To: Design
From: Engineering manager
Subject: Kick-off, tabletop etching press

Schools, evening classes and printmakers working at home ask us for a hand-driven etching press that stands on an ordinary table. They print inked plates onto damp paper under a felt, and some also roll clay slabs. We plan 400 a year.

What it must do:
- Print plates up to 240 x 330 mm under the 5 mm felt we already sell.
- Open to at least 40 mm above the bare bed.
- Press with at least 2 kN, set by hand without tools, at no more than 5 N m on each side. The setting must stay put while printing.
- Survive a strong student who puts 8 N m on each side, with nothing bent.
- Pull the bed against 300 N of drag with no more than 100 N at the hand.
- Never let the bed run out or tip, yet let it be taken out for cleaning without tools.

Where it lives:
- Base and feet stand within 560 x 430 mm. Parts may reach past the table's edge.
- Shelves limit the height to 520 mm, with the press fully open.
- Two people carry it: 35 kg at most.
- Tables are uneven, and some users will want to bolt it down.
- Damp paper, ink, soapy water and white spirit, indoors.

Cost: 450 dollars ex works, packing excluded. Spend money where it shows in the print.

Our shop saws, turns, mills, bends, laser-cuts, welds and powder-coats. Around us we have foundries, forges, plastics moulders and extruders, grinders, platers, spring makers, die cutters, joiners and the usual bearing and fastener stockists.

The designer's answer:

**What the press has to carry**

I rate the nip at 2.5 kN, or 1.25 kN a side, to stay clear of the 2 kN asked. Overtightening at 8 N m gives about 4 kN a side at a friction of 0.15, and that sizes the frame; greased screws give more. The wheels beside the rollers carry only weight. Bed, felt and a 20 mm clay slab come to about 5 kg, so no wheel sees more than 50 N.

**Driving the bed without gears**

The lower roller drives the bed by friction. At a coefficient of 0.3 the nip can pull 0.3 x 2500 = 750 N, and 300 N are needed. On a 90 mm roller, 300 N is 300 x 0.045 = 13.5 N m. A plain wheel of 160 mm would need 13.5 / 0.08 = 169 N at its rim, which fails. A gear stage would cure that, but it adds shafts, guards and cost. I put three arms on the wheel instead, with knobs 178 mm from the axis: 13.5 / 0.178 = 76 N. One turn moves the bed 283 mm. A revolving handle on the rim runs the bed to and fro unloaded.

**Where the arms go**

The knobs sweep a radius of 194 mm, but the lower shaft is only 106 mm above the table. Raising the press until they clear the table adds 88 mm, which makes the open height 552 mm and breaks the limit of 520. So the press stands at the table's edge and the wheel overhangs it. The arms lean outward by 20 degrees.

**Setting and lifting the top roller**

The top roller must slide vertically under load. One way is milled slots in thick side plates with our own bearing blocks. At the blocks' thickness of 21 mm, the two plates would add about 5 kg and bring the press to 36 kg, with more milling. I choose bought UCT204 take-up units, which combine bearing, guide grooves and a window for the screw. Each slides on two 10 mm rods in the slot of a 5 mm steel upright.

An M14 x 2 screw pushes on the floor of each window. At 1.25 kN the thread takes 1250 N x 6.35 mm x tan 12.7° = 1.8 N m, and friction at the tip about 0.7 N m. The lead angle of 2.9 degrees is well below the friction angle, so the setting holds.

Four extension springs of about 30 N each keep the units against the screws; roller and units weigh about 6 kg. They weaken as they shorten, and after about 9 mm of lift they no longer carry the 6 kg. A nut on each screw's tip then lifts the unit by the roof of its window. After 17 mm the springs have closed. The lower anchors slide through the units' wings, so the closed springs are not pushed.

**Closing the force loop**

The force runs from the screw through a bridge, studs, upright and rail into the base, and back up through the pillow blocks. The bridge is one tight spot; the base tube's wall and the rail's lower flange, around the screws that join them, are the others. At 4 kN the bridge's section beside the welded nuts, 25 x 8 mm, sees 2000 N x 42 mm / 267 mm³ = 315 MPa, so it is S355. The base's side tubes are S355 too, for the wall around their screws; the rest of the frame is S235. Each leg of an upright is 39 x 5 mm and carries 2 kN at overload. Beside the 11 mm hole for a tie bar that is 2000 N / 140 mm² = 14 MPa in direct tension.

The base is a mitred frame of 50 mm square tube, 3 mm thick along the sides that carry the printing force and 2 mm across the ends. Four levelling feet suit uneven tables, and four holes take M8 bolts into the bench.

**Two hollow rollers**

A solid top roller would weigh 17 kg and break the mass limit. I weld a tube, two 8 mm discs and a shaft instead. The top shell is 100 mm across with a 3 mm wall and a 280 mm face; the lower is 90 mm with 3.5 mm and 270 mm. Either face covers a 240 mm plate.

The discs need play to go in and welding pulls the parts, so both faces are ground after welding: 0.3 mm is left on the upper and 0.2 mm on the lower. This is where I spend money, because it shows in the print. The top face is chromed and the lower zinc plated.

**A bed that cannot run out**

The bed is 500 x 320 x 6 mm. In steel it would weigh 7.5 kg instead of 1.3 and bring the press to about 37 kg, so it is rigid PVC. Eight moulded acetal wheels support it. Stops under its edges meet lugs in the rails after 190 mm each way. Its middle then still lies inside the outer wheels, which are at 198 mm, so the empty bed stays level. Four guides keep it straight with 0.6 mm on each side.

A small load on the drawn-out half would still tip the bed, so a 5 mm keeper on each guide reaches 9 mm over its edge, 4 mm above it. At full travel the bed's inner end lies under the far pair, 258 mm from the outer wheels. It can tip by 4 / 258, or 0.9 degrees, and no further. The felt is 290 mm wide and passes between the keepers.

With the roller raised, the bed comes out by its end. Lifted there, it turns on the lower roller. The stops need 6 mm to pass over the lugs, 210 mm out; that raises the bed only 2.4 mm at the keepers, which end 85 mm out.

**What 400 a year asks of the pieces**

- Rails, base, bridges, guides and lugs are sawn from stock sections, drilled or milled where needed, and coated.
- Uprights and keepers are laser-cut, with every hole wider than the plate is thick.
- Shafts, axles, tie bars and screws are turned.
- The handwheels and drive wheel are sand castings, parted through the rim, with oval spokes and drafted bosses.
- The support wheels number 3,200 a year, enough for a simple mould with even walls.
- The bed is routed and the felt die-cut.
- Bearings, feet, knobs, arms, the revolving handle and fasteners are bought.

**Putting it together**

1. Weld and coat the frame pieces; weld, grind and plate the rollers.
2. Fit the feet, the lower roller in its pillow blocks, then the rails with axles and wheels.
3. Bolt on the uprights and tie bars.
4. Lay in the bed with its stops, screw the keepers on the guides, then lay in the felt.
5. Pass the lower anchors up through the take-up units, put these on the top roller and lower it onto the guide rods.
6. Fit bridges, screws, foot nuts and handwheels, then upper anchors and springs.
7. Fit the drive wheel last.

**Check against the memo**

- Plate 240 x 330 mm: met, with a 270 mm lower face and 380 mm of travel.
- Opening 40 mm: met, 48 mm above the bare bed.
- 2 kN at 5 N m: met by calculation, 2.5 kN at about 2.5 N m a side, and the thread holds the setting.
- Overtightening at 8 N m: not met with greased screws. The bridge holds at 315 of 355 MPa only at a friction of 0.15. Greased, at 0.10, the screws give about 5.5 kN a side and the bridge sees 433 MPa, so it would bend. It must become 10 mm thick, which brings 277 MPa; the model still has 8 mm. In the base tube's wall I estimate 235 MPa at the rim of one screw. That is the whole yield of S235, so the side tubes are of S355, which leaves them a third below yield at 4 kN; a thicker wall would crowd the heads of the pillow blocks' screws. At 5.5 kN the wall would see 323 MPa, too near yield for an estimate, so it needs a proper calculation, then a test with greased screws, before release. The rail's lower flange, which bends between its web and the base screws, needs the same test, and first a sum: it is 4 mm of S235, pulled 13 mm from the web. The pillow blocks' maker must confirm their static rating.
- Hand force 100 N: met, 76 N at 300 N of drag. At the drive's full rating of 18 N m it is 101 N.
- Bed never runs out or tips: met. Under pressure the rollers and stops hold it. With the roller raised and the bed at the end of its travel, its middle is only 8 mm inside the outer wheels, so even 0.2 kg laid on the middle of its outer half would tip it. The keepers stop it after 0.9 degrees, with its outer end 4 mm down.
- Bed removable without tools: met, by lifting its outer end over the lugs.
- Standing area: met, 504 x 380 mm of the 560 x 430 allowed.
- Height: met, 464 mm open and 420 mm set to print.
- Mass 35 kg: met, about 31 kg. My budget of 26.4 kg falls well short of that, so the specification states 31.2 kg.
- Uneven tables and bolting down: met, the feet screw out by about 15 mm and four 9 mm holes take the M8 bolts.
- Damp and cleaning: to be tested. The shafts are bare steel and need a wipe of oil.
- 450 dollars: not costed; quotes for 400 a year must settle it before release. Direct drive, stock sections and bought bearing units serve it.

Weak spots I accept: one bolt on a flat holds the drive wheel, and thread lock holds the foot nuts. The take-up units need a special counterbored hole through each wing. The rails are screwed on from below, which is awkward. Flattening of the thin roller walls between their discs is also still to be tested, once their stress with both screws overtightened has been worked out.

design.py (build123d, millimetres) builds the pieces and their assembly, and ends with product, the parts list, where each made piece names the folder of its shop programs. Its other words: bodies: what moves as one, the first standing still; joins: how the copies of a body hold; joints: a tree, each at 0 in the pose drawn; stops: copies that meet at the end of a range; loops: pins that close a linkage; couples: gears, screws, belts and cables; followers: pushed along until they touch; springs: their two ends; order: each copy with the way it comes from, and how far; show: about six seconds of the product at work; edge: stands at a table's edge; yearly: how many are made in a year; spec: the ratings, loads, sizes and flows of such a product. Part 1 of 2:

FILE: design.py
"""Tabletop etching press: a flat bed between two rollers, driven directly by a star wheel."""
from math import cos, hypot, pi, radians, tan

from build123d import *


# Base and rails
LENGTH = 500
RAIL_Y = 192  # outer face of each rail
RAIL_H, RAIL_W = 75, 30
RAIL_T = 4  # rolled channel, open to the inside
BASE, BASE_R = 50, 4  # square tube
SIDE_T, END_T = 3, 2  # walls; the side tubes carry the printing force
BASE_Y = RAIL_Y - 2
BASE_Z = 28  # as the feet are set
END_X, SIDE_Y = (LENGTH - BASE) / 2, BASE_Y - BASE / 2  # the middles of the tubes
FOOT_D, FOOT_X, FOOT_Y = 40, 232, 150
FOOT_PAD, FOOT_NUT, FOOT_STUD = 10, 8, 35  # M10
PILOT_D, PILOT_H = 12.5, 1.15  # centring ring of a DIN 929 M10 weld nut
BENCH_Y = 110  # holes for four M8 bolts through the bench
RAIL_Z = BASE_Z + BASE
RAIL_TOP = RAIL_Z + RAIL_H
RAIL_BOLTS_X, RAIL_BOLT_Y = (-180, -70, 70, 180), RAIL_Y - 17  # from below
RAIL_ACCESS, BLOCK_ACCESS = 17, 14  # let the screws' heads into the tube, so that only the top wall is clamped
SHAFT_HOLE = 24
CLEAR_M8, CLEAR_M10, CLEAR_M14 = 9, 11, 15
WASHER_D, WASHER_T, WASHER_M8 = 25, 2, 1.6
NUT_M8, NUT_M10, NUT_M14 = 6.8, 8.4, 12.8
CAP_M10, CAP_M14 = (8, 18, 13), (11, 25, 18)  # DIN 1587: hexagon, height, depth

# Lower roller in two KP004 pillow blocks
JOURNAL, JOURNAL_PLAY, SHAFT_D, DISC_BORE = 20, 0.02, 25, 24
BLOCK_Y, BLOCK_AXIS, BLOCK_BOLT_X, BLOCK_FOOT = 151, 28, 40, 9
BLOCK_L, BLOCK_W, BLOCK_D, BLOCK_BODY = 100, 20, 54, 14
BLOCK_RING = (-6, 15, 5, 0.8)  # ends of the inner ring from the ball track; thread and pitch of its set screws
LOW_Z = RAIL_Z + BLOCK_AXIS
LOW_D, LOW_FACE, LOW_BORE, LOW_SEAT = 90, 270, 83, 85  # a plain face, which doesn't mark the bed
LOW_GRIND = 0.2  # left on the face, which is trued after welding while the roller runs on its journals
IDLE_END, DRIVE_END = RAIL_Y + 18, RAIL_Y + 80
FLAT_L, FLAT_DEPTH = 12, 1.5
DISC_T, DISC_LAND, DISC_LEAD, DISC_PLAY = 8, 4, 0.4, 0.05  # end discs of both rollers
VENT_D, VENT_R = 3, 20  # lets the hot air out while the discs are welded in; welded shut before plating
CENTRE_D, EDGE = 5, 0.5
CENTRE_DEPTH = CENTRE_D / 2 / tan(radians(30))

# Bed and its support wheels
BED_W, BED_T, FELT_W, FELT_T, BED_R = 320, 6, 290, 5, 3
PRESSED = 0.04  # the bed is drawn so far into the roller and wheels that it presses on
BED_Z = LOW_Z + LOW_D / 2 - PRESSED
AXLES_X = (-198, -110, 110, 198)
WHEEL_D, WHEEL_W, WHEEL_BORE, WHEEL_WALL, WHEEL_WEB = 42, 16, 12, 3, 2
WHEEL_PLAY, WHEEL_LAND = 0.2, 3  # the bed runs on a flat land in the rim's middle
AXLE_Z = LOW_Z + (LOW_D - WHEEL_D) / 2  # set level with the roller's top, within the play of the rail's holes
AXLE_AF, AXLE_HEX, AXLE_THREAD = 17, 45, 16  # the bed's stops pass between the wheels and the rails
AXLE_D, AXLE_SEAT, AXLE_TIP = WHEEL_BORE - WHEEL_PLAY, WHEEL_W + 0.5, 3
CLIP_D, CLIP_T = 9, 1.1  # DIN 6799 size 9

# A stop under each edge of the bed meets a lug at each end of the rail; with the roller raised the bed lifts out over them
BED_TRAVEL = 190  # each way; the bed's middle stays inside the outer wheels
BED_STOP_L, BED_STOP_W, BED_STOP_T, BED_STOP_Y = 40, 12, 8, 152
STOP_PITCH, STOP_M, STOP_HEAD, STOP_SCREW_L, CLEAR_M5 = 24, 5, 11.2, 12, 5.5  # ISO 10642, beyond the roller's ends
BAR_W, BAR_T = 20, 8  # flat bar of the lugs and side guides
STOP_LUG_L = 36
STOP_LUG_X, STOP_LUG_Y = BED_TRAVEL + (BED_STOP_L + BAR_W) / 2, BED_STOP_Y + (STOP_LUG_L - BED_STOP_W) / 2

# Side guides of the bed, on the rails behind the uprights
BED_GUIDE_L, BED_GUIDE_X, BED_PLAY = 40, 65, 0.6
BED_GUIDE_Y = BED_W / 2 + BED_PLAY + BAR_W / 2
KEEPER_W, KEEPER_T = 30, 5  # screwed on the guides, over the bed's edges, so that it can't tip; the felt passes between them

# Uprights, ties and bridges
UP_W, UP_H, UP_T = 175, 208, 5
UP_Z = RAIL_TOP - 31
UP_TOP = UP_Z + UP_H
UP_Y = RAIL_Y + UP_T / 2
UP_BOLT_X, UP_BOLT_Z = 55, RAIL_TOP - 13
SPOT_D, SPOT_DEPTH = 17, 0.5  # spot faces cut the channel's root radius away under the bolts' heads
SLOT_W, SLOT_Z = 97, RAIL_TOP + 10
GUIDE_D, GUIDE_L = 10, 158
GUIDE_X = (SLOT_W - GUIDE_D) / 2
TIE_D, TIE_X, TIE_Z, TIE_THREAD = 20, 76, UP_TOP - 12, 17
STUD_X, STUD_D, STUD_L = 53, 8, 20
STUD_AF, STUD_HEAD = 13, 5.3  # a bolt, welded in head down: the bridge is clamped on its head
BRIDGE_L, BRIDGE_W, BRIDGE_T = 128, 25, 8  # stock flat bar; it bears 4 kN from the screw
BRIDGE_TOP = UP_TOP + BRIDGE_T

# Top roller
TOP_D, TOP_FACE = 100, 280
TOP_BORE, TOP_SEAT = 94, 96
GRIND = 0.3  # left on the face, which is ground between the shaft's centres after welding
SET = 1  # the roller stands so far into the felt, ready to print
TOP_Z = BED_Z + BED_T + FELT_T - SET + TOP_D / 2
TOP_END = UP_Y + 20

# Take-up unit UCT204: 20 mm bore, grooves 12 wide and 76 apart
SPHERE_D, OUTER_W, SEAL_D, SEAL_W = 47, 17, 41, 14
RING_D, INSERT_RING, SET_INSET, SET_L = 28, (-12.7, 18.3, 6, 0.75), 5, 4
SET_ANGLES = (10, -110)
TRACK_D, RACE_D, TRACK_W = 32, 43, 8  # the row of balls
WING_W, WING_H, HOUSING_T = 86, 44, 21
BOSS_D, MOUTH_D, MOUTH_DEPTH = 56, 49, 3
NECK_W, NECK_TOP, COLLAR_D, SCREW_HOLE = 45, 62, 29, 19
WINDOW_W, WINDOW_Z, WINDOW_H = 32, 35, 16
GROOVE_W, GROOVE_SPAN = 12, 76

# Pressure screws and handwheels
DRAFT, STOCK, BARREL_R, BLEND = 2, 2, 150, 2  # on the cast wheels
SCREW_D, PITCH, SCREW_L, SCREW_LEAD = 14, 2, 162, 1.2
SCREW_Z = TOP_Z + WINDOW_Z
HUB_D, HUB_H, HUB_Z = 24, 14, BRIDGE_TOP + 43
HAND_D, HAND_RIM, HAND_DISH = 98, 12, 21  # dish: from the hub's underside to the rim's middle
SPOKE_W, SPOKE_T, SPOKE_ROOT = 11, 8, 7
PAD_D, PAD_H, PAD_R = 15, 13, 39  # blank boss at the end of one spoke
HAND_ANGLES = (18, 78)
HUB_SET_M, HUB_SET_ANGLE = 5, 60  # the hub is tapped, jammed between its two nuts and locked by a set screw
LIFT, SQUEEZE = UP_TOP - NUT_M14 - TOP_Z - NECK_TOP, 1  # up to the fixed nut; further into the felt

# Lifting springs and their anchors
SPRING_X, SPRING_D, SPRING_WIRE, SPRING_COILS = 31, 8, 1, 18
SPRING_CLOSED, SPRING_FREE = 34, 33  # close-wound: the difference is its initial tension
UPPER_D, UPPER_L = 8, 55  # screwed into the bridge and locked by its nut
# Each lower anchor passes loosely through a wing and pulls on it with its head. Once the spring has closed, the anchor
# only hangs from it while the foot nut lifts the housing on, so that no spring is ever pushed
LOWER_D, LOWER_OUT, LOWER_HEAD_D, LOWER_HEAD = 6, 11, 11, 2  # its shank has no thread
LOWER_L = LOWER_OUT + WING_H + LOWER_HEAD
LOWER_HOLE, POCKET_D, POCKET_MOUTH, POCKET_DEPTH = 6.6, 9, 10, 30  # the pocket takes the spring's end at full lift
EYE_D, EYE_END, EYE_T, EYE_W, EYE_L = 2.5, 3, 3, 5, 7
UPPER_Z = BRIDGE_TOP + NUT_M8 - UPPER_L
LOWER_Z = TOP_Z + WING_H / 2 + LOWER_OUT
HOOK = EYE_END - 0.3  # each hook bears on the rim of its eye
SPRING_Z, SPRING_L = LOWER_Z - HOOK, UPPER_Z - LOWER_Z + 2 * HOOK

# Drive wheel, behind the far rail
DRIVE_HUB_D, DRIVE_HUB = 36, (-12, 22)  # the hub's ends, from the rim's middle
DRIVE_Y = DRIVE_END - DRIVE_HUB[1]
DRIVE_D, DRIVE_RIM = 160, 14
DRIVE_R = (DRIVE_D - DRIVE_RIM) / 2
DRIVE_SPOKE_W, DRIVE_SPOKE_T = 16, 10
LUG_L, LUG_W, LUG_H, LUG_MID = 28, 20, 22, 75
LUG_R, LUG_Z, LUG_TAP, LUG_HOLE = 85, 3, 18, 21  # the middle of the face that an arm leaves
BOLT_ANGLE, BOLT_Z, BOLT_LUG_D, BOLT_LUG_R, BOLT_L = -60, 14, 18, 24, 20
GRIP_X, GRIP_PAD_D, GRIP_PAD_T = -DRIVE_R, 20, 18  # on the rim, opposite the first spoke
GRIP_D, GRIP_L, GRIP_M, GRIP_THREAD = 14, 75, 10, 16  # revolving, to run the bed to and fro; prints are pulled by the knobs
GRIP_COLLAR, GRIP_HEAD_D, GRIP_HEAD, GRIP_PLAY = 3, 11.5, 6, 0.2
ARM_ANGLES = (0, 120, 240)  # from upright
KNOB_R, KNOB_D, KNOB_NECK, KNOB_DROP, KNOB_TAP = 178, 32, 18, 18, 16
ARM_L, ARM_IN, ARM_LEAN = 110, 15, 20  # the arms lean outward, clear of the frame
KNOB_SEAT = (KNOB_R - LUG_R) / cos(radians(ARM_LEAN)) - KNOB_DROP

BOTTOM = (Align.CENTER, Align.CENTER, Align.MIN)
TOP = (Align.CENTER, Align.CENTER, Align.MAX)


def mitred_tube(length, wall):
    """A side of the base along x, its outer face at -y."""
    with BuildPart() as tube:
        with BuildSketch(Plane.YZ):
            RectangleRounded(BASE, BASE, BASE_R)
            RectangleRounded(BASE - 2 * wall, BASE - 2 * wall, BASE_R - wall, mode=Mode.SUBTRACT)
        extrude(amount=length / 2, both=True)
        with BuildSketch():
            Trapezoid(length, BASE, 45)
        extrude(amount=BASE, both=True, mode=Mode.INTERSECT)
    return tube.part


BASE_HOLES = ([(x, SIDE_Y - RAIL_BOLT_Y, RAIL_ACCESS) for x in RAIL_BOLTS_X]
              + [(s * BLOCK_BOLT_X, SIDE_Y - BLOCK_Y, BLOCK_ACCESS) for s in (-1, 1)])
FOOT_HOLES = [(s * FOOT_Y, END_X - FOOT_X) for s in (-1, 1)]
BENCH_HOLES = [(s * BENCH_Y, 0) for s in (-1, 1)]


def make_base_side():
    with BuildPart() as side:
        add(mitred_tube(LENGTH, SIDE_T))
        for x, y, access in BASE_HOLES:
            with Locations((x, y)):
                Hole(CLEAR_M8 / 2)
                Cylinder(access / 2, BASE, align=TOP, mode=Mode.SUBTRACT)
    return side.part


def make_base_end():
    with BuildPart() as end:
        add(mitred_tube(2 * BASE_Y, END_T))
        with Locations(*FOOT_HOLES):
            Cylinder(PILOT_D / 2, BASE, align=TOP, mode=Mode.SUBTRACT)
        with Locations(*BENCH_HOLES):
            Hole(CLEAR_M8 / 2)
    return end.part


RAIL_SPOTS = [(s * UP_BOLT_X, UP_BOLT_Z - RAIL_Z) for s in (-1, 1)]
RAIL_HOLES = [(x, AXLE_Z - RAIL_Z) for x in AXLES_X] + RAIL_SPOTS


def make_rail():
    """Channel along x, lying on its web; the lower flange is on y = 0. Its root radii are left off"""
    with BuildPart() as rail:
        with BuildSketch(Plane.YZ):
            Rectangle(RAIL_H, RAIL_W, align=Align.MIN)
            with Locations((RAIL_T, RAIL_T)):
                Rectangle(RAIL_H - 2 * RAIL_T, RAIL_W, align=Align.MIN, mode=Mode.SUBTRACT)
        extrude(amount=LENGTH / 2, both=True)
        with Locations(*RAIL_HOLES):
            Hole(CLEAR_M10 / 2)
        with Locations((0, BLOCK_AXIS)):
            Hole(SHAFT_HOLE / 2)
        with Locations(Plane.XY.offset(RAIL_T)), Locations(*RAIL_SPOTS):
            Hole(SPOT_D / 2, SPOT_DEPTH)
        with Locations(Plane.XZ), Locations(*[(x, RAIL_Y - RAIL_BOLT_Y) for x in RAIL_BOLTS_X]):
            Hole(CLEAR_M8 / 2, RAIL_T)
    return rail.part


def make_stop_lug():
    with BuildPart() as lug:
        Box(BAR_W, STOP_LUG_L, BAR_T, align=TOP)
    return lug.part


def make_bed_guide():
    """Lies on z = 0; the bed runs along its +y face."""
    with BuildPart() as guide:
        Box(BED_GUIDE_L, BAR_W, BAR_T, align=BOTTOM)
        with GridLocations(STOP_PITCH, 0, 2, 1):
            Hole(STOP_M / 2)
    return guide.part


def make_bed_keeper():
    """Lies on a bed guide, flush with its back, and reaches over the bed at +y."""
    with BuildPart() as keeper:
        with Locations((0, -BAR_W / 2, 0)):
            Box(BED_GUIDE_L, KEEPER_W, KEEPER_T, align=(Align.CENTER, Align.MIN, Align.MIN))
        with Locations(Plane.XY.offset(KEEPER_T)), GridLocations(STOP_PITCH, 0, 2, 1):
            CounterSinkHole(CLEAR_M5 / 2, STOP_HEAD / 2, counter_sink_angle=90)
    return keeper.part


UP_HOLES = [(s * x, z - UP_Z) for x, z in ((UP_BOLT_X, UP_BOLT_Z), (TIE_X, TIE_Z)) for s in (-1, 1)]


def make_upright():
    with BuildPart() as upright:
        with BuildSketch():
            Rectangle(UP_W, UP_H, align=(Align.CENTER, Align.MIN))
            with Locations((0, UP_H)):
                Rectangle(SLOT_W, UP_TOP - SLOT_Z, align=(Align.CENTER, Align.MAX), mode=Mode.SUBTRACT)
                # a step in each corner of the slot takes the head of a bridge stud
                Rectangle(2 * STUD_X + STUD_AF, STUD_HEAD, align=(Align.CENTER, Align.MAX), mode=Mode.SUBTRACT)
            with Locations(*UP_HOLES):
                Circle(CLEAR_M10 / 2, mode=Mode.SUBTRACT)
        extrude(amount=UP_T)
    return upright.part


def make_guide_rod():
    with BuildPart() as rod:
        Cylinder(GUIDE_D / 2, GUIDE_L, align=BOTTOM)
    return rod.part


BRIDGE_HOLES = [(0, CLEAR_M14)] + [(s * STUD_X, CLEAR_M8) for s in (-1, 1)]
BRIDGE_TAPS = [(s * SPRING_X, UPPER_D) for s in (-1, 1)]


def make_bridge():
    with BuildPart() as bridge:
        Box(BRIDGE_L, BRIDGE_W, BRIDGE_T, align=BOTTOM)
        for x, d in BRIDGE_HOLES + BRIDGE_TAPS:
            with Locations((x, 0)):
                Hole(d / 2)
    return bridge.part


def ends(part):
    """The round edges at both ends of a piece along z."""
    levels = part.edges().filter_by(GeomType.CIRCLE).group_by(Axis.Z)
    return levels[0] + levels[-1]


def make_tie_bar():
    with BuildPart() as tie:
        Cylinder(TIE_D / 2, 2 * RAIL_Y)
        Cylinder(10 / 2, 2 * (RAIL_Y + TIE_THREAD))  # M10
        chamfer(ends(tie), 1)
    return tie.part


def make_shell(d, face, bore, seat):
    with BuildPart() as shell:
        Cylinder(d / 2, face)
        chamfer(ends(shell), EDGE)
        with Locations(Plane.XY.offset(face / 2), Plane.YX.offset(face / 2)):
            CounterBoreHole(bore / 2, seat / 2, DISC_T)
    return shell.part


def make_disc(seat):
    """The land at +z centres it in the shell; the rest tapers as a lead-in."""
    r = (seat - DISC_PLAY) / 2
    with BuildPart() as disc:
        with BuildSketch(Plane.XZ):
            Polygon((0, 0), (r - DISC_LEAD, 0), (r, DISC_T - DISC_LAND), (r, DISC_T), (0, DISC_T), align=None)
        revolve(axis=Axis.Z)
        Hole(DISC_BORE / 2)
        with Locations((0, -VENT_R)):
            Hole(VENT_D / 2)
    return disc.part


def make_shaft(face, near, shoulder, far):
    """Along z from -near to far; at each end a disc seat, a journal and a centre hole."""
    with BuildPart() as shaft:
        Cylinder(SHAFT_D / 2, face - 2 * DISC_T)
        Cylinder((DISC_BORE - DISC_PLAY) / 2, 2 * shoulder)
        with Locations((0, 0, -near)):
            Cylinder((JOURNAL - JOURNAL_PLAY) / 2, near + far, align=BOTTOM)
        chamfer(ends(shaft), EDGE)
        with Locations(Plane.XY.offset(far), Plane.YX.offset(near)):
            Cone(0, CENTRE_D / 2, CENTRE_DEPTH, align=TOP, mode=Mode.SUBTRACT)
    return shaft.part


TOP_SHOULDER, LOW_SHOULDER = UP_Y + INSERT_RING[0], BLOCK_Y + BLOCK_RING[0]


def make_top_shell():
    return make_shell(TOP_D, TOP_FACE, TOP_BORE, TOP_SEAT)


def make_top_disc():
    return make_disc(TOP_SEAT)


def make_top_shaft():
    return make_shaft(TOP_FACE, TOP_END, TOP_SHOULDER, TOP_END)


def make_lower_shell():
    return make_shell(LOW_D, LOW_FACE, LOW_BORE, LOW_SEAT)


def make_lower_disc():
    return make_disc(LOW_SEAT)


def make_lower_shaft():
    with BuildPart() as shaft:
        add(make_shaft(LOW_FACE, IDLE_END, LOW_SHOULDER, DRIVE_END))
        with Locations((JOURNAL / 2 - FLAT_DEPTH, 0, DRIVE_Y + BOLT_Z)):  # flat for the hub bolt
            Box(JOURNAL, JOURNAL, FLAT_L, align=(Align.MIN, Align.CENTER, Align.CENTER), mode=Mode.SUBTRACT)
    return shaft.part


def make_pressure_screw():
    with BuildPart() as screw:
        Cylinder(SCREW_D / 2, SCREW_L, align=BOTTOM)
        chamfer(ends(screw), SCREW_LEAD)
    return screw.part


def drafted(d, low, high):
    """Half the section of a boss that tapers both ways from the parting."""
    slope = tan(radians(DRAFT))
    return Polygon((0, low), (d / 2 + low * slope, low), (d / 2, 0), (d / 2 - high * slope, high), (0, high), align=None)


def barrel(d, low, high):
    """Half the section of a hub that is widest at the parting."""
    with BuildLine() as side:
        arc = ThreePointArc(*[(d / 2 - z * z / (2 * BARREL_R), z) for z in (low, 0, high)])
        Polyline(arc @ 1, (0, high), (0, low), arc @ 0)
    return Face(side.wire())


def spoke_roots(wheel, hub_d):
    return [e for e in wheel.edges().filter_by(GeomType.BSPLINE) if hypot(e.center().X, e.center().Y) < hub_d / 2 + 1]


HAND_R = (HAND_D - HAND_RIM) / 2
HUB_SET = Rot(0, 0, HUB_SET_ANGLE) * Pos(HUB_D / 2, 0, SPOKE_ROOT) * Rot(0, 90, 0)
HUB_WALL = (HUB_D - SCREW_D) / 2


def handwheel_casting(stock=0):
    """The hub's underside on z = 0; three oval spokes rise to the rim. Stock lies on the hub's ends."""
    with BuildPart() as spoke:
        for r, z, size in ((HUB_D / 2 - 4, SPOKE_ROOT - 1.5, 1.1), (HAND_R, HAND_DISH, 1)):
            with BuildSketch(Plane.YZ.offset(r)), Locations((0, z)):
                Ellipse(size * SPOKE_W / 2, size * SPOKE_T / 2)
        loft()
    with BuildPart() as wheel:
        with BuildSketch(Plane.YZ.shift_origin((0, 0, SPOKE_ROOT))):
            add(barrel(HUB_D, -SPOKE_ROOT - stock, HUB_H - SPOKE_ROOT + stock))
        revolve(axis=Axis.Z)
        with Locations((0, 0, HAND_DISH)):
            Torus(HAND_R, HAND_RIM / 2)
        with PolarLocations(0, 3):
            add(spoke.part)
        fillet(spoke_roots(wheel, HUB_D), BLEND)
        with BuildSketch(Plane.XZ.shift_origin((PAD_R, 0, HAND_DISH))):
            drafted(PAD_D, -PAD_H / 2, PAD_H / 2)
        revolve(axis=Axis((PAD_R, 0, 0), (0, 0, 1)))
        with Locations((PAD_R + 2, 0, HAND_DISH + PAD_H / 2)):  # dimple
            Cone(0, 2, 1, align=TOP, mode=Mode.SUBTRACT)
    return wheel.part


def make_handwheel():
    with BuildPart() as wheel:
        add(handwheel_casting())
        Hole(SCREW_D / 2)
        with Locations(HUB_SET):
            Hole(HUB_SET_M / 2, HUB_D / 2)
    return wheel.part


def eyed_rod(d, length):
    """A rod with a flat eye at z = 0."""
    with BuildPart() as rod:
        with BuildSketch():
            Rectangle(EYE_W, EYE_T)
        extrude(amount=EYE_L)
        with Locations((0, 0, length)):
            Cylinder(d / 2, length - EYE_L, align=TOP)
        with Locations(Plane.XZ), Locations((0, EYE_END)):
            Hole(EYE_D / 2)
    return rod.part


def make_upper_anchor():
    with BuildPart() as anchor:
        add(eyed_rod(UPPER_D, UPPER_L))
        chamfer(anchor.edges().sort_by(Axis.Z)[-1], EDGE)
    return anchor.part


def make_lower_anchor():
    with BuildPart() as anchor:
        add(eyed_rod(LOWER_D, LOWER_L))
        with Locations((0, 0, LOWER_L)):
            Cylinder(LOWER_HEAD_D / 2, LOWER_HEAD, align=TOP)
    return anchor.part


def make_spring():
    with BuildPart() as spring:
        Cylinder(SPRING_D / 2, SPRING_L, align=BOTTOM)
        Hole(SPRING_D / 2 - SPRING_WIRE)
    return spring.part


CLIP_Z = AXLE_HEX + AXLE_SEAT
AXLE_L = CLIP_Z + CLIP_T + AXLE_TIP

def make_stub_axle():
    """The shoulder that meets the rail on z = 0, the M10 end below it."""
    with BuildPart() as axle:
        with BuildSketch():
            RegularPolygon(AXLE_AF / 2, 6, major_radius=False)
        extrude(amount=AXLE_HEX)
        Cylinder(10 / 2, AXLE_THREAD, align=TOP)
        Cylinder(AXLE_D / 2, AXLE_L, align=BOTTOM)
        chamfer(ends(axle), 1)
        with BuildSketch(Plane.XY.offset(CLIP_Z)):
            Circle(AXLE_D)
            Circle(CLIP_D / 2, mode=Mode.SUBTRACT)
        extrude(amount=CLIP_T + 0.05, mode=Mode.SUBTRACT)
    return axle.part


def make_support_wheel():
    """Hub, web and a slightly crowned rim."""
    hub, rim, slope = WHEEL_BORE / 2 + WHEEL_WALL, WHEEL_D / 2 - WHEEL_WALL, 0.2
    with BuildPart() as wheel:
        with BuildSketch(Plane.XZ):
            Polygon((WHEEL_BORE / 2, 0), (WHEEL_D / 2, 0), (WHEEL_D / 2, WHEEL_LAND / 2), (WHEEL_D / 2 - slope, WHEEL_W / 2),
                    (rim + slope, WHEEL_W / 2), (rim, WHEEL_WEB / 2), (hub, WHEEL_WEB / 2), (hub - slope, WHEEL_W / 2),
                    (WHEEL_BORE / 2, WHEEL_W / 2), align=None)
            mirror(about=Plane.XZ)
        revolve(axis=Axis.Z)
        fillet([e for e in wheel.edges().filter_by(GeomType.CIRCLE) if abs(abs(e.center().Z) - WHEEL_WEB / 2) < 0.01], 0.8)
    return wheel.part


STOP_HOLES = [(a * STOP_PITCH / 2, b * BED_STOP_Y) for b in (-1, 1) for a in (-1, 1)]

def make_bed():
    with BuildPart() as bed:
        with BuildSketch():
            RectangleRounded(LENGTH, BED_W, BED_R)
        extrude(amount=BED_T)
        chamfer(bed.edges().group_by(Axis.Z)[-1], EDGE)
        with Locations(Plane.XY.offset(BED_T)), Locations(*STOP_HOLES):
            CounterSinkHole(CLEAR_M5 / 2, STOP_HEAD / 2, counter_sink_angle=90)
    return bed.part


def make_bed_stop():
    with BuildPart() as stop:
        Box(BED_STOP_L, BED_STOP_W, BED_STOP_T, align=TOP)
        with GridLocations(STOP_PITCH, 0, 2, 1):
            Hole(STOP_M / 2)
    return stop.part


def make_felt():
    with BuildPart() as felt:
        with BuildSketch():
            RectangleRounded(LENGTH, FELT_W, BED_R)
        extrude(amount=FELT_T)
    return felt.part


LUGS = [Rot(0, 0, a) * Pos(LUG_R, 0, LUG_Z) * Rot(0, 90 - ARM_LEAN, 0) for a in ARM_ANGLES]


def radial(angle):
    return Plane((0, 0, 0), z_dir=Vector(1, 0, 0).rotate(Axis.Z, angle))


def drive_wheel_casting(stock=0):
    """Parted on z = 0, the first spoke along x; stock lies on the hub's outer end."""
    with BuildPart() as spoke:
        for r, size in ((DRIVE_HUB_D / 2 - 4, 1.2), (DRIVE_R, 0.9)):
            with BuildSketch(Plane.YZ.offset(r)):
                Ellipse(size * DRIVE_SPOKE_W / 2, size * DRIVE_SPOKE_T / 2)
        loft()
        with BuildSketch(), Locations((LUG_MID, 0)):  # lug for an arm
            RectangleRounded(LUG_L, LUG_W, 3)
        extrude(amount=LUG_H / 2, taper=DRAFT, both=True)
        fillet([e for e in spoke.edges() if abs(e.center().Z) > LUG_H / 2 - 0.01], 2)
    with BuildPart() as wheel:
        Torus(DRIVE_R, DRIVE_RIM / 2, rotation=(0, 0, 60))
        with PolarLocations(0, 3):
            add(spoke.part)
        hub = (DRIVE_HUB[0], DRIVE_HUB[1] + stock)
        with BuildSketch(Plane((0, 0, 0), x_dir=(-1, 0, 0), z_dir=(0, 1, 0))):
            add(barrel(DRIVE_HUB_D, *hub))
        revolve(axis=Axis.Z)
        fillet(spoke_roots(wheel, DRIVE_HUB_D), BLEND)
        bolt_lug = radial(BOLT_ANGLE).z_dir * (BOLT_LUG_R - BOLT_LUG_D / 2)
        for at, d, low, high in ((bolt_lug, BOLT_LUG_D, *hub), ((GRIP_X, 0, 0), GRIP_PAD_D, -GRIP_PAD_T / 2, GRIP_PAD_T / 2)):
            with BuildSketch(Plane(at, x_dir=(0, 1, 0), z_dir=(1, 0, 0))):
                drafted(d, low, high)
            revolve(axis=Axis(at, (0, 0, 1)))
    return wheel.part


def make_drive_wheel():
    with BuildPart() as wheel:
        add(drive_wheel_casting())
        Hole(JOURNAL / 2)
        with Locations((GRIP_X, 0)):
            Hole(GRIP_M / 2)
        with Locations(*LUGS):
            Box(2 * LUG_H, 2 * LUG_W, LUG_L, align=BOTTOM, mode=Mode.SUBTRACT)
            Cylinder(10 / 2, LUG_HOLE, align=TOP, mode=Mode.SUBTRACT)  # M10
        with Locations(Pos(0, 0, BOLT_Z) * radial(BOLT_ANGLE).location):
            Cylinder(8 / 2, BOLT_LUG_R, align=BOTTOM, mode=Mode.SUBTRACT)
    return wheel.part


# Bought parts
def hexagon(af, height):
    with BuildPart() as prism:
        with BuildSketch():
            RegularPolygon(af / 2, 6, major_radius=False)
        extrude(amount=height)
        with BuildSketch(Plane.XZ):
            rise = af / 10 * tan(radians(35))
            Polygon((0, 0), (af * 0.49, 0), (af * 0.59, rise), (af * 0.59, height - rise), (af * 0.49, height), (0, height), align=None)
        revolve(axis=Axis.Z, mode=Mode.INTERSECT)
    return prism.part


def make_nut(d, af, height):
    with BuildPart() as nut:
        add(hexagon(af, height))
        Hole(d / 2)
    return nut.part


def make_weld_nut():
    with BuildPart() as nut:
        add(hexagon(17, FOOT_NUT))
        Cylinder(PILOT_D / 2 - 0.05, FOOT_NUT + PILOT_H, align=BOTTOM)
        Hole(10 / 2)
    return nut.part


def make_cap_nut(d, af, flats, height, depth):
    with BuildPart() as nut:
        Cylinder(af * 0.44, height, align=BOTTOM)
        fillet(nut.edges().sort_by(Axis.Z)[-1], af * 0.435)
        add(hexagon(af, flats))
        Cylinder(d / 2, depth, align=BOTTOM, mode=Mode.SUBTRACT)
    return nut.part


def make_bolt(d, af, head, length):
    with BuildPart() as bolt:
        Cylinder(d / 2, length, align=TOP)
        chamfer(bolt.edges().sort_by(Axis.Z)[0], 0.6)
        add(hexagon(af, head))
    return bolt.part


def make_bridge_stud():
    with BuildPart() as stud:
        add(make_bolt(STUD_D, STUD_AF, STUD_HEAD, STUD_L))
        with Locations((0, 0, -STUD_L)):  # cupped by thread rolling
            Cone(STUD_D / 3, STUD_D / 6, 1.5, align=BOTTOM, mode=Mode.SUBTRACT)
    return stud.part


def make_cap_screw(d, head, socket, length):
    with BuildPart() as screw:
        Cylinder(head / 2, d, align=BOTTOM)
        add(make_rod(d, length))
        with BuildSketch(Plane.XY.offset(d)):
            RegularPolygon(socket / 2, 6, major_radius=False)
        extrude(amount=-d / 2, mode=Mode.SUBTRACT)
    return screw.part


def make_countersunk_screw(d, head, socket, length):
    with BuildPart() as screw:
        Cone(d / 2, head / 2, (head - d) / 2, align=TOP)
        add(make_rod(d, length))
        with BuildSketch():
            RegularPolygon(socket / 2, 6, major_radius=False)
        extrude(amount=-0.4 * d, mode=Mode.SUBTRACT)
    return screw.part


def make_rod(d, length, socket=0):
    with BuildPart() as rod:
        Cylinder(d / 2, length, align=TOP)
        chamfer(rod.edges().sort_by(Axis.Z)[0], 0.6)
        if socket:
            with BuildSketch():
                RegularPolygon(socket / 2, 6, major_radius=False)
            extrude(amount=-0.4 * d, mode=Mode.SUBTRACT)
    return rod.part


def make_ring(bore, d, height):
    with BuildPart() as ring:
        Cylinder(d / 2, height, align=BOTTOM)
        Hole(bore / 2)
    return ring.part


def make_housing():
    """The bearing's axis along z, the screw's along +y."""
    with BuildPart() as housing:
        with BuildSketch() as outline:
            Rectangle(WING_W, WING_H)
            Rectangle(NECK_W, NECK_TOP, align=(Align.CENTER, Align.MIN))
            Circle(BOSS_D / 2)
            fillet(outline.vertices(), 3)
        extrude(amount=HOUSING_T / 2, both=True)
        fillet(housing.edges().filter_by(Plane.XY), 1)
        with Locations(Plane.ZX.offset(NECK_TOP)):
            Cylinder(COLLAR_D / 2, NECK_TOP - WINDOW_Z - WINDOW_H, align=TOP)
            Hole(SCREW_HOLE / 2, NECK_TOP - WINDOW_Z - 1)
        with BuildSketch(), Locations((0, WINDOW_Z + WINDOW_H / 2)):
            RectangleRounded(WINDOW_W, WINDOW_H, 3)
        extrude(amount=COLLAR_D / 2, both=True, mode=Mode.SUBTRACT)
        Sphere(SPHERE_D / 2, mode=Mode.SUBTRACT)
        with Locations(Plane.XY.offset(HOUSING_T / 2), Plane.YX.offset(HOUSING_T / 2)):
            Hole(MOUTH_D / 2, MOUTH_DEPTH)
        with GridLocations(GROOVE_SPAN + GROOVE_W, 0, 2, 1):
            Box(GROOVE_W, WING_H, GROOVE_W, mode=Mode.SUBTRACT)
        with Locations(Plane.ZX.offset(WING_H / 2)), GridLocations(0, 2 * SPRING_X, 1, 2):
            CounterBoreHole(LOWER_HOLE / 2, POCKET_D / 2, POCKET_DEPTH)
            Cone(POCKET_D / 2, POCKET_MOUTH / 2, 1, align=TOP, mode=Mode.SUBTRACT)
    return housing.part


def make_outer_ring():
    with BuildPart() as ring:
        Sphere(SPHERE_D / 2)
        Box(SPHERE_D, SPHERE_D, OUTER_W, mode=Mode.INTERSECT)
        Hole(SEAL_D / 2)
        Cylinder(RACE_D / 2, TRACK_W, mode=Mode.SUBTRACT)
    return ring.part


def make_seal():
    with BuildPart() as seal:
        Cylinder(SEAL_D / 2, SEAL_W)
        Cylinder(RACE_D / 2, TRACK_W)
        Hole(RING_D / 2 + 0.05)
        Cylinder(TRACK_D / 2 + 0.05, TRACK_W + 0.1, mode=Mode.SUBTRACT)
    return seal.part


def set_screw_places(ring):
    return [Rot(0, 0, a) * Pos(RING_D / 2, 0, ring[1] - SET_INSET) * Rot(0, 90, 0) for a in SET_ANGLES]


def make_inner_ring(ring):
    with BuildPart() as inner:
        with Locations((0, 0, ring[0])):
            Cylinder(RING_D / 2, ring[1] - ring[0], align=BOTTOM)
        chamfer(ends(inner), 1)
        Cylinder(TRACK_D / 2, TRACK_W)
        Hole(JOURNAL / 2)
        with Locations(*set_screw_places(ring)):
            Cylinder(ring[2] / 2, RING_D / 2, align=TOP, mode=Mode.SUBTRACT)
    return inner.part


def make_pillow_block():
    """The shaft along z, the foot at -y."""
    with BuildPart() as block:
        with BuildSketch():
            Circle(BLOCK_D / 2)
            with Locations((0, -BLOCK_AXIS)):
                Rectangle(BLOCK_D, BLOCK_AXIS, align=(Align.CENTER, Align.MIN))
            Circle(RING_D / 2 + 0.05, mode=Mode.SUBTRACT)
        extrude(amount=BLOCK_BODY / 2, both=True)
        with Locations((0, -BLOCK_AXIS)):
            Box(BLOCK_L, BLOCK_FOOT, BLOCK_W, align=(Align.CENTER, Align.MIN, Align.CENTER))
        Cylinder(TRACK_D / 2 + 0.05, TRACK_W + 0.1, mode=Mode.SUBTRACT)
        with Locations((0, 0, BLOCK_BODY / 2), (0, 0, -BLOCK_BODY / 2)):
            Cylinder(18, BLOCK_BODY + 2 * BLOCK_RING[0], mode=Mode.SUBTRACT)
        with Locations(Plane.XZ), GridLocations(2 * BLOCK_BOLT_X, 0, 2, 1):
            Hole(10 / 2)
    return block.part


def make_foot():
    with BuildPart() as foot:
        Cylinder(FOOT_D / 2, FOOT_PAD, align=TOP)
        fillet(foot.edges().filter_by(GeomType.CIRCLE), 2)
        Cylinder(10 / 2, FOOT_STUD, align=BOTTOM)
    return foot.part


def make_grip_spindle():
    with BuildPart() as spindle:
        add(make_rod(GRIP_M, GRIP_THREAD))
        Cylinder(GRIP_D / 2, GRIP_COLLAR, align=BOTTOM)
        Cylinder(GRIP_M / 2, GRIP_L, align=BOTTOM)
        with Locations((0, 0, GRIP_L)):
            add(make_rod(GRIP_HEAD_D, GRIP_HEAD, 6))
    return spindle.part


def make_grip():
    with BuildPart() as grip:
        with Locations((0, 0, GRIP_L)):
            Cylinder(GRIP_D / 2, GRIP_L - GRIP_COLLAR - GRIP_PLAY, align=TOP)
        chamfer(ends(grip), EDGE)
        with Locations((0, 0, GRIP_L)):
            CounterBoreHole((GRIP_M + GRIP_PLAY) / 2, (GRIP_HEAD_D + GRIP_PLAY) / 2, GRIP_HEAD + GRIP_PLAY)
    return grip.part


def make_knob():
    with BuildPart() as knob:
        Cylinder(KNOB_NECK / 2, KNOB_DROP, align=BOTTOM)
        with Locations((0, 0, KNOB_DROP)):
            Sphere(KNOB_D / 2)
        Cylinder(10 / 2, KNOB_TAP, align=BOTTOM, mode=Mode.SUBTRACT)
    return knob.part


# Places. Side 1 is the near one, side 2 the drive side.
SIDES = [Rot(0, 0, 0), Rot(0, 0, 180)]
OUT, IN, DOWN = Rot(90, 0, 0), Rot(-90, 0, 0), Rot(180, 0, 0)
DRIVE = Pos(0, DRIVE_Y, LOW_Z) * IN * Rot(0, 0, -90)
ARMS = [DRIVE * lug for lug in LUGS]
GRIP = DRIVE * Pos(GRIP_X, 0, GRIP_PAD_T / 2)
HUB_BOLT = DRIVE * Rot(0, 0, BOLT_ANGLE) * Pos(JOURNAL / 2 - FLAT_DEPTH + BOLT_L, 0, BOLT_Z) * Rot(0, 90, 0)


def both(places):
    return [side * place for side in SIDES for place in places]


def pairs(x, y, z, turn=Rot(0, 0, 0)):
    return both([Pos(s * x, -y, z) * turn for s in (-1, 1)])


if __name__ == "__main__":
    feet = [side * Pos(FOOT_X, s * FOOT_Y) for side in SIDES for s in (-1, 1)]
    rail_bolts = both([Pos(x, -RAIL_BOLT_Y, RAIL_Z) for x in RAIL_BOLTS_X])
    block_bolts = pairs(BLOCK_BOLT_X, BLOCK_Y, RAIL_Z)
    keepers = pairs(BED_GUIDE_X, BED_GUIDE_Y, RAIL_TOP + BAR_T)
    in_tube = Pos(0, 0, -SIDE_T) * DOWN
    axles = both([Pos(x, RAIL_T - RAIL_Y, AXLE_Z) * IN for x in AXLES_X])
    washers = (both([Pos(x, -RAIL_Y, AXLE_Z) * OUT for x in AXLES_X])
               + pairs(UP_BOLT_X, RAIL_Y + UP_T, UP_BOLT_Z, OUT) + pairs(TIE_X, RAIL_Y + UP_T, TIE_Z, OUT))
    blocks = both([Pos(0, -BLOCK_Y, LOW_Z) * OUT])
    housings = both([Pos(0, -UP_Y, TOP_Z) * OUT])
    screws = [Pos(0, s * UP_Y, 0) * Rot(0, 0, a) for s, a in zip((-1, 1), HAND_ANGLES)]

    nut_m8, nut_m10, nut_m14 = make_nut(8, 13, NUT_M8), make_nut(10, 16, NUT_M10), make_nut(14, 21, NUT_M14)
    base_side, base_end, rail, upright, bridge = make_base_side(), make_base_end(), make_rail(), make_upright(), make_bridge()
    guide_rod, tie_bar, stub_axle, support_wheel = make_guide_rod(), make_tie_bar(), make_stub_axle(), make_support_wheel()
    top_disc, lower_disc, housing, screw, handwheel = make_top_disc(), make_lower_disc(), make_housing(), make_pressure_screw(), make_handwheel()
    upper_anchor, lower_anchor, spring = make_upper_anchor(), make_lower_anchor(), make_spring()
    rail_screw, block_screw, washer_m8 = make_cap_screw(8, 13, 6, 20), make_cap_screw(8, 13, 6, 25), make_ring(8.4, 16, WASHER_M8)
    cap_nut, washer = make_cap_nut(10, 17, *CAP_M10), make_ring(10.5, WASHER_D, WASHER_T)

    assembly = Compound(children=[
        *[p * base_side for p in both([Pos(0, -SIDE_Y, BASE_Z + BASE / 2)])],  # Base side
        *[p * base_end for p in both([Pos(END_X, 0, BASE_Z + BASE / 2) * Rot(0, 0, 90)])],  # Base end
        *[p * Pos(0, 0, BASE_Z - FOOT_NUT) * make_weld_nut() for p in feet],  # Base weld nut
        *[p * Pos(0, 0, BASE_Z - FOOT_NUT - NUT_M10) * nut_m10 for p in feet],  # Lock nut
        *[p * Pos(0, 0, FOOT_PAD) * make_foot() for p in feet],  # Foot
        *[p * rail for p in both([Pos(0, -RAIL_Y, RAIL_Z) * Rot(0, 0, 180) * OUT])],  # Rail
        *[p * make_stop_lug() for p in pairs(STOP_LUG_X, STOP_LUG_Y, RAIL_TOP - RAIL_T)],  # Stop lug
        *[p * make_bed_guide() for p in pairs(BED_GUIDE_X, BED_GUIDE_Y, RAIL_TOP)],  # Bed guide
        *[p * make_bed_keeper() for p in keepers],  # Bed keeper
        *[p * Pos(s * STOP_PITCH / 2, 0, KEEPER_T) * make_countersunk_screw(STOP_M, STOP_HEAD, 3, STOP_SCREW_L) for p in keepers for s in (-1, 1)],  # Keeper screw
        *[p * in_tube * washer_m8 for p in rail_bolts],  # Rail washer
        *[p * in_tube * Pos(0, 0, WASHER_M8) * rail_screw for p in rail_bolts],  # Rail screw
        *[p * Pos(0, 0, RAIL_T) * nut_m8 for p in rail_bolts],  # Rail nut
        *[p * in_tube * block_screw for p in block_bolts],  # Block screw
        *[p * Pos(0, 0, BLOCK_FOOT) * washer_m8 for p in block_bolts],  # Block washer
        *[p * Pos(0, 0, BLOCK_FOOT + WASHER_M8) * nut_m8 for p in block_bolts],  # Block nut
        *[p * stub_axle for p in axles],  # Stub axle
        *[p * Pos(0, 0, AXLE_HEX + AXLE_SEAT / 2) * support_wheel for p in axles],  # Support wheel
        *[p * Pos(0, 0, CLIP_Z) * make_ring(CLIP_D, 18.5, CLIP_T) for p in axles],  # Clip
        *[p * upright for p in both([Pos(0, -RAIL_Y, UP_Z) * OUT])],  # Upright
        *[p * guide_rod for p in pairs(GUIDE_X, UP_Y, SLOT_Z)],  # Guide rod
        *[p * make_bridge_stud() for p in pairs(STUD_X, UP_Y, UP_TOP, DOWN * Rot(0, 0, 90))],  # Bridge stud
        *[p * make_cap_screw(10, 16, 8, 20) for p in pairs(UP_BOLT_X, RAIL_Y - RAIL_T + SPOT_DEPTH, UP_BOLT_Z, IN)],  # Upright bolt
        *[p * tie_bar for p in both([Pos(-TIE_X, 0, TIE_Z) * IN])],  # Tie bar
        *[p * washer for p in washers],  # Washer
        *[p * Pos(0, 0, WASHER_T) * cap_nut for p in washers],  # Cap nut
        *[p * bridge for p in both([Pos(0, -UP_Y, UP_TOP)])],  # Bridge
        *[p * nut_m14 for p in both([Pos(0, -UP_Y, z) for z in (BRIDGE_TOP, UP_TOP - NUT_M14)])],  # Fixed nut
        *[p * nut_m8 for p in pairs(STUD_X, UP_Y, BRIDGE_TOP)],  # Bridge nut
        *[p * make_pillow_block() for p in blocks],  # Pillow block
        *[p * make_inner_ring(BLOCK_RING) for p in blocks],  # Pillow block ring
        *[p * q * make_rod(BLOCK_RING[2], SET_L, 2.5) for p in blocks for q in set_screw_places(BLOCK_RING)],  # Lower set screw
        Pos(0, 0, LOW_Z) * IN * Rot(0, 0, BOLT_ANGLE - 90) * make_lower_shaft(),  # Lower shaft-1
        Pos(0, 0, LOW_Z) * IN * make_lower_shell(),  # Lower shell-1
        *[p * lower_disc for p in both([Pos(0, DISC_T - LOW_FACE / 2, LOW_Z) * OUT])],  # Lower disc
        Pos(0, 0, BED_Z) * make_bed(),  # Bed-1
        *[p * make_bed_stop() for p in both([Pos(0, -BED_STOP_Y, BED_Z)])],  # Bed stop
        *[Pos(x, y, BED_Z + BED_T) * make_countersunk_screw(STOP_M, STOP_HEAD, 3, STOP_SCREW_L) for x, y in STOP_HOLES],  # Stop screw
        Pos(0, 0, BED_Z + BED_T) * make_felt(),  # Felt-1
        Pos(0, 0, TOP_Z) * IN * make_top_shaft(),  # Top shaft-1
        Pos(0, 0, TOP_Z) * IN * make_top_shell(),  # Top shell-1
        *[p * top_disc for p in both([Pos(0, DISC_T - TOP_FACE / 2, TOP_Z) * OUT])],  # Top disc
        *[p * housing for p in housings],  # Housing
        *[p * make_outer_ring() for p in housings],  # Insert outer ring
        *[p * make_seal() for p in housings],  # Insert seal
        *[p * make_inner_ring(INSERT_RING) for p in housings],  # Insert inner ring
        *[p * q * make_rod(INSERT_RING[2], SET_L, 3) for p in housings for q in set_screw_places(INSERT_RING)],  # Top set screw

        *[p * Pos(0, 0, SCREW_Z) * screw for p in screws],  # Pressure screw
        *[p * Pos(0, 0, TOP_Z + WINDOW_Z + WINDOW_H - NUT_M14 - 0.3) * nut_m14 for p in screws],  # Foot nut
        *[p * Pos(0, 0, HUB_Z - NUT_M14) * nut_m14 for p in screws],  # Hub nut
        *[p * Pos(0, 0, HUB_Z) * handwheel for p in screws],  # Handwheel
        *[p * Pos(0, 0, HUB_Z) * HUB_SET * make_rod(HUB_SET_M, HUB_WALL, 2.5) for p in screws],  # Hub set screw
        *[p * Pos(0, 0, HUB_Z + HUB_H) * make_cap_nut(14, 21, *CAP_M14) for p in screws],  # Hub cap nut
        *[p * upper_anchor for p in pairs(SPRING_X, UP_Y, UPPER_Z)],  # Upper anchor
        *[p * nut_m8 for p in pairs(SPRING_X, UP_Y, BRIDGE_TOP)],  # Anchor nut
        *[p * lower_anchor for p in pairs(SPRING_X, UP_Y, LOWER_Z, DOWN)],  # Lower anchor
        *[p * spring for p in pairs(SPRING_X, UP_Y, SPRING_Z, Rot(0, 0, 90))],  # Spring
        DRIVE * make_drive_wheel(),  # Drive wheel-1
        HUB_BOLT * make_bolt(8, 13, 5.3, BOLT_L),  # Hub bolt-1
        GRIP * make_grip_spindle(),  # Grip spindle-1
        GRIP * make_grip(),  # Grip-1
        *[p * Pos(0, 0, ARM_L - ARM_IN) * make_rod(10, ARM_L) for p in ARMS],  # Arm

        *[p * Pos(0, 0, r) * nut_m10 for r in (0, KNOB_SEAT - NUT_M10) for p in ARMS],  # Arm nut
        *[p * Pos(0, 0, KNOB_SEAT) * make_knob() for p in ARMS],  # Knob
    ])


def copies(name, *numbers):
    return [f"{name}-{n}" for n in numbers]


def made(folder, material, finish, **more):
    return {"folder": folder, "material": material, "finish": finish, **more}


def bought(name, finish="zinc steel", **more):
    return {"bought": name, "finish": finish, **more}


def thread(male, d, pitch, start, end):
    return {"male": male, "d": d, "pitch": pitch, "from": list(start), "to": list(end)}


def bore_thread(d, pitch, depth):
    return [thread(False, d, pitch, (0, 0, 0), (0, 0, depth))]


def ring_threads(ring):
    return [thread(False, *ring[2:], p.position, (p * Pos(0, 0, -SET_L)).position) for p in set_screw_places(ring)]


def put(names, way, travel=60, **more):
    return {"put": [names] if isinstance(names, str) else names, "from": list(way), "travel": travel, **more}


def first(name):
    return {"put": [name]}


STEEL, BLACK = "mild steel S235", "black paint"
TAKE_UP = "take-up ball bearing unit UCT204, ordered with a counterbored hole through each wing"
HANDLE = "revolving handle 14 x 75, chromed steel, M10 stud with a locking patch"
UP, BELOW, FRONT, BACK, RIGHT, LEFT = (0, 0, 1), (0, 0, -1), (0, -1, 0), (0, 1, 0), (1, 0, 0), (-1, 0, 0)
FOUR = (1, 2, 3, 4)
WAYS = {1: (FRONT, BACK), 2: (BACK, FRONT)}  # outward and inward, on each side


def roller_steps(name):
    return [first(f"{name} shaft-1"), put(f"{name} disc-1", FRONT, 140), put(f"{name} shell-1", BACK, 420), put(f"{name} disc-2", BACK, 140)]


def set_screw_steps(name, ring):
    places = [side * OUT * p for side in SIDES for p in set_screw_places(ring)]
    return [put(f"{name}-{n}", Plane(p).z_dir, SET_L + 1) for n, p in enumerate(places, 1)]


def rail_steps(n):
    out, inward = WAYS[n]
    two, four = (2 * n - 1, 2 * n), range(4 * n - 3, 4 * n + 1)
    return [{"group": f"rail {n}", "steps": [
        first(f"Rail-{n}"), put(copies("Stop lug", *two), inward), put(copies("Bed guide", *two), UP),
        put(copies("Stub axle", *four), inward), put(copies("Washer", *four), out), put(copies("Cap nut", *four), out),
        put(copies("Support wheel", *four), inward), put(copies("Clip", *four), inward)]},
        put(f"@rail {n}", out, 100)]


def upright_steps(n):
    out, inward = WAYS[n]
    two = (2 * n - 1, 2 * n)
    return [{"group": f"upright {n}", "steps": [first(f"Upright-{n}"), put(copies("Guide rod", *two), out), put(copies("Bridge stud", *two), UP)]},
            put(f"@upright {n}", out), {"put": copies("Upright bolt", *two), "path": [Vector(inward) * 60, Vector(UP) * 40]},
            put(copies("Washer", *[8 + k for k in two]), out), put(copies("Cap nut", *[8 + k for k in two]), out)]


def housing_steps(n):
    unit = [f"{part}-{n}" for part in ("Housing", "Insert outer ring", "Insert seal", "Insert inner ring")]
    return {"group": f"take-up {n}", "steps": [{"put": unit}, put(copies("Lower anchor", 2 * n - 1, 2 * n), BELOW)]}


def bridge_steps(n):
    return [{"group": f"bridge {n}", "steps": [first(f"Bridge-{n}"), put(f"Fixed nut-{2 * n - 1}", UP), put(f"Fixed nut-{2 * n}", BELOW)]},
            put(f"@bridge {n}", UP), put(f"Foot nut-{n}", WAYS[n][0]), put(f"Pressure screw-{n}", UP, 120), put(f"Hub nut-{n}", UP),
            put(f"Handwheel-{n}", UP), put(f"Hub cap nut-{n}", UP),
            put(f"Hub set screw-{n}", Vector(1, 0, 0).rotate(Axis.Z, HAND_ANGLES[n - 1] + HUB_SET_ANGLE), 10)]


WHEELS = [(s * x, -s * (RAIL_Y - RAIL_T - AXLE_HEX - AXLE_SEAT / 2)) for s in (1, -1) for x in AXLES_X]
SPRINGS = [tuple(p.position)[:2] for p in pairs(SPRING_X, UP_Y, 0)]
NIP = 2500  # newtons between the rollers
TURN = 360 / PITCH  # degrees of a handwheel for 1 mm
WIND = 360 / (pi * LOW_D)  # degrees of the drive wheel for 1 mm

product = {
    "name": "Tabletop etching press",
    "yearly": 400,
    "pieces": {
        "Base side": made("base_side", "structural steel S355", BLACK),
        "Base end": made("base_end", STEEL, BLACK),
        "Rail": made("rail", STEEL, BLACK),
        "Stop lug": made("stop_lug", STEEL, BLACK),
        "Bed guide": made("bed_guide", STEEL, BLACK, threads=[
            thread(False, STOP_M, 0.8, (s * STOP_PITCH / 2, 0, BAR_T), (s * STOP_PITCH / 2, 0, 0)) for s in (-1, 1)]),
        "Bed keeper": made("bed_keeper", STEEL, BLACK),
        "Upright": made("upright", STEEL, BLACK),
        "Guide rod": made("guide_rod", STEEL, BLACK),
        "Bridge": made("bridge", "structural steel S355", BLACK, threads=[thread(False, d, 1.25, (x, 0, 0), (x, 0, BRIDGE_T)) for x, d in BRIDGE_TAPS]),
        "Tie bar": made("tie_bar", STEEL, BLACK, threads=[
            thread(True, 10, 1.5, (0, 0, s * (RAIL_Y + TIE_THREAD)), (0, 0, s * RAIL_Y)) for s in (-1, 1)]),
        "Stub axle": made("stub_axle", "free-cutting steel 11SMnPb30", "zinc steel", threads=[thread(True, 10, 1.5, (0, 0, -AXLE_THREAD), (0, 0, 0))]),
        "Support wheel": made("support_wheel", "acetal (POM)", "black plastic"),
        "Top shell": made("top_shell", STEEL, "chrome"),
        "Top disc": made("top_disc", STEEL, BLACK),
        "Top shaft": made("top_shaft", "structural steel S355", "steel"),
        "Lower shell": made("lower_shell", STEEL, "zinc steel"),
        "Lower disc": made("lower_disc", STEEL, BLACK),
        "Lower shaft": made("lower_shaft", "structural steel S355", "steel"),
        "Bed": made("bed", "PVC", "#8c8a84 plastic"),
        "Bed stop": made("bed_stop", STEEL, "zinc steel", threads=[
            thread(False, STOP_M, 0.8, (s * STOP_PITCH / 2, 0, 0), (s * STOP_PITCH / 2, 0, -BED_STOP_T)) for s in (-1, 1)]),
        "Felt": made("felt", "felt", "#7d7a76 felt"),
        "Pressure screw": made("pressure_screw", STEEL, "zinc steel"),
        "Handwheel": made("handwheel", "cast iron", "chrome", threads=[
            *bore_thread(SCREW_D, PITCH, HUB_H), thread(False, HUB_SET_M, 0.8, HUB_SET.position, (HUB_SET * Pos(0, 0, -HUB_WALL)).position)]),
        "Upper anchor": made("upper_anchor", STEEL, "zinc steel", threads=[thread(True, UPPER_D, 1.25, (0, 0, UPPER_L), (0, 0, EYE_L))]),
        "Lower anchor": made("lower_anchor", STEEL, "zinc steel"),
        "Spring": made("spring", "spring steel", "brass"),
        "Drive wheel": made("drive_wheel", "cast iron", "chrome", threads=[
            thread(False, GRIP_M, 1.5, (GRIP_X, 0, GRIP_PAD_T / 2), (GRIP_X, 0, -GRIP_PAD_T / 2)),
            thread(False, 8, 1.25, *[radial(BOLT_ANGLE).z_dir * r + (0, 0, BOLT_Z) for r in (BOLT_LUG_R, JOURNAL / 2)]),
            *[thread(False, 10, 1.5, p.position, (p * Pos(0, 0, -LUG_TAP)).position) for p in LUGS]]),
        "Base weld nut": bought("hexagon weld nut DIN 929 M10", BLACK, material=STEEL, threads=bore_thread(10, 1.5, FOOT_NUT + PILOT_H)),
        "Fixed nut": bought("hexagon nut ISO 4032 M14, unplated", BLACK, material=STEEL, threads=bore_thread(SCREW_D, PITCH, NUT_M14)),
        "Foot": bought("levelling foot 40 mm, rubber pad on a steel stud M10 x 35", "black rubber", grams=40,
                       threads=[thread(True, 10, 1.5, (0, 0, 0), (0, 0, FOOT_STUD))]),
        "Lock nut": bought("ISO4032 M10"),
        "Rail washer": bought("ISO7089 M8"),
        "Rail screw": bought("ISO4762 M8x20"),
        "Rail nut": bought("ISO4032 M8"),
        "Block screw": bought("ISO4762 M8x25"),
        "Block washer": bought("ISO7089 M8"),
        "Block nut": bought("ISO4032 M8"),
        "Clip": bought("DIN6799 9"),
        "Bridge stud": bought("hexagon bolt ISO 4018 M8 x 20, class 4.6, unplated", BLACK, material=STEEL,
                              threads=[thread(True, STUD_D, 1.25, (0, 0, -STUD_L), (0, 0, -3))]),
        "Upright bolt": bought("ISO4762 M10x20"),
        "Washer": bought("plain washer 10.5 x 25 x 2", material=STEEL),
        "Cap nut": bought("domed cap nut DIN 1587 M10", material=STEEL, threads=bore_thread(10, 1.5, CAP_M10[2])),
        "Bridge nut": bought("ISO4032 M8"),
        "Pillow block": bought("pillow block ball bearing KP004, 20 mm", "zinc", material="zinc", grams=150),
        "Pillow block ring": bought("pillow block ball bearing KP004, 20 mm", "steel", material="bearing steel 100Cr6", threads=ring_threads(BLOCK_RING)),
        "Lower set screw": bought("ISO4026 M5x4", "blackened steel"),
        "Stop screw": bought("ISO10642 M5x12"),
        "Keeper screw": bought("ISO10642 M5x12"),
        "Housing": bought(TAKE_UP, "#3f6148 paint", material="cast iron"),
        "Insert outer ring": bought(TAKE_UP, "steel", material="bearing steel 100Cr6"),
        "Insert seal": bought(TAKE_UP, "blackened steel", material="bearing steel 100Cr6", grams=30),
        "Insert inner ring": bought(TAKE_UP, "steel", material="bearing steel 100Cr6", threads=ring_threads(INSERT_RING)),
        "Top set screw": bought("set screw M6 x 0.75 x 4, supplied with the UCT204", "blackened steel", material="alloy steel 42CrMo4",
                                threads=[thread(True, *INSERT_RING[2:], (0, 0, -SET_L), (0, 0, 0))]),
        "Foot nut": bought("ISO4032 M14"),
        "Hub nut": bought("ISO4032 M14"),
        "Hub set screw": bought("ISO4026 M5x5"),
        "Hub cap nut": bought("domed cap nut DIN 1587 M14", material=STEEL, threads=bore_thread(14, PITCH, CAP_M14[2])),
        "Anchor nut": bought("ISO4032 M8"),
        "Hub bolt": bought("ISO4017 M8x20"),  # class 8.8 with a nylon locking patch, tightened to 20 N m
        "Grip spindle": bought(HANDLE, "chrome", material="steel C45", threads=[thread(True, GRIP_M, 1.5, (0, 0, -GRIP_THREAD), (0, 0, 0))]),
        "Grip": bought(HANDLE, "chrome", material=STEEL),
        "Arm": bought("ROD M10x110", material="bolt steel 23MnB4"),  # class 8.8
        "Arm nut": bought("ISO4032 M10"),
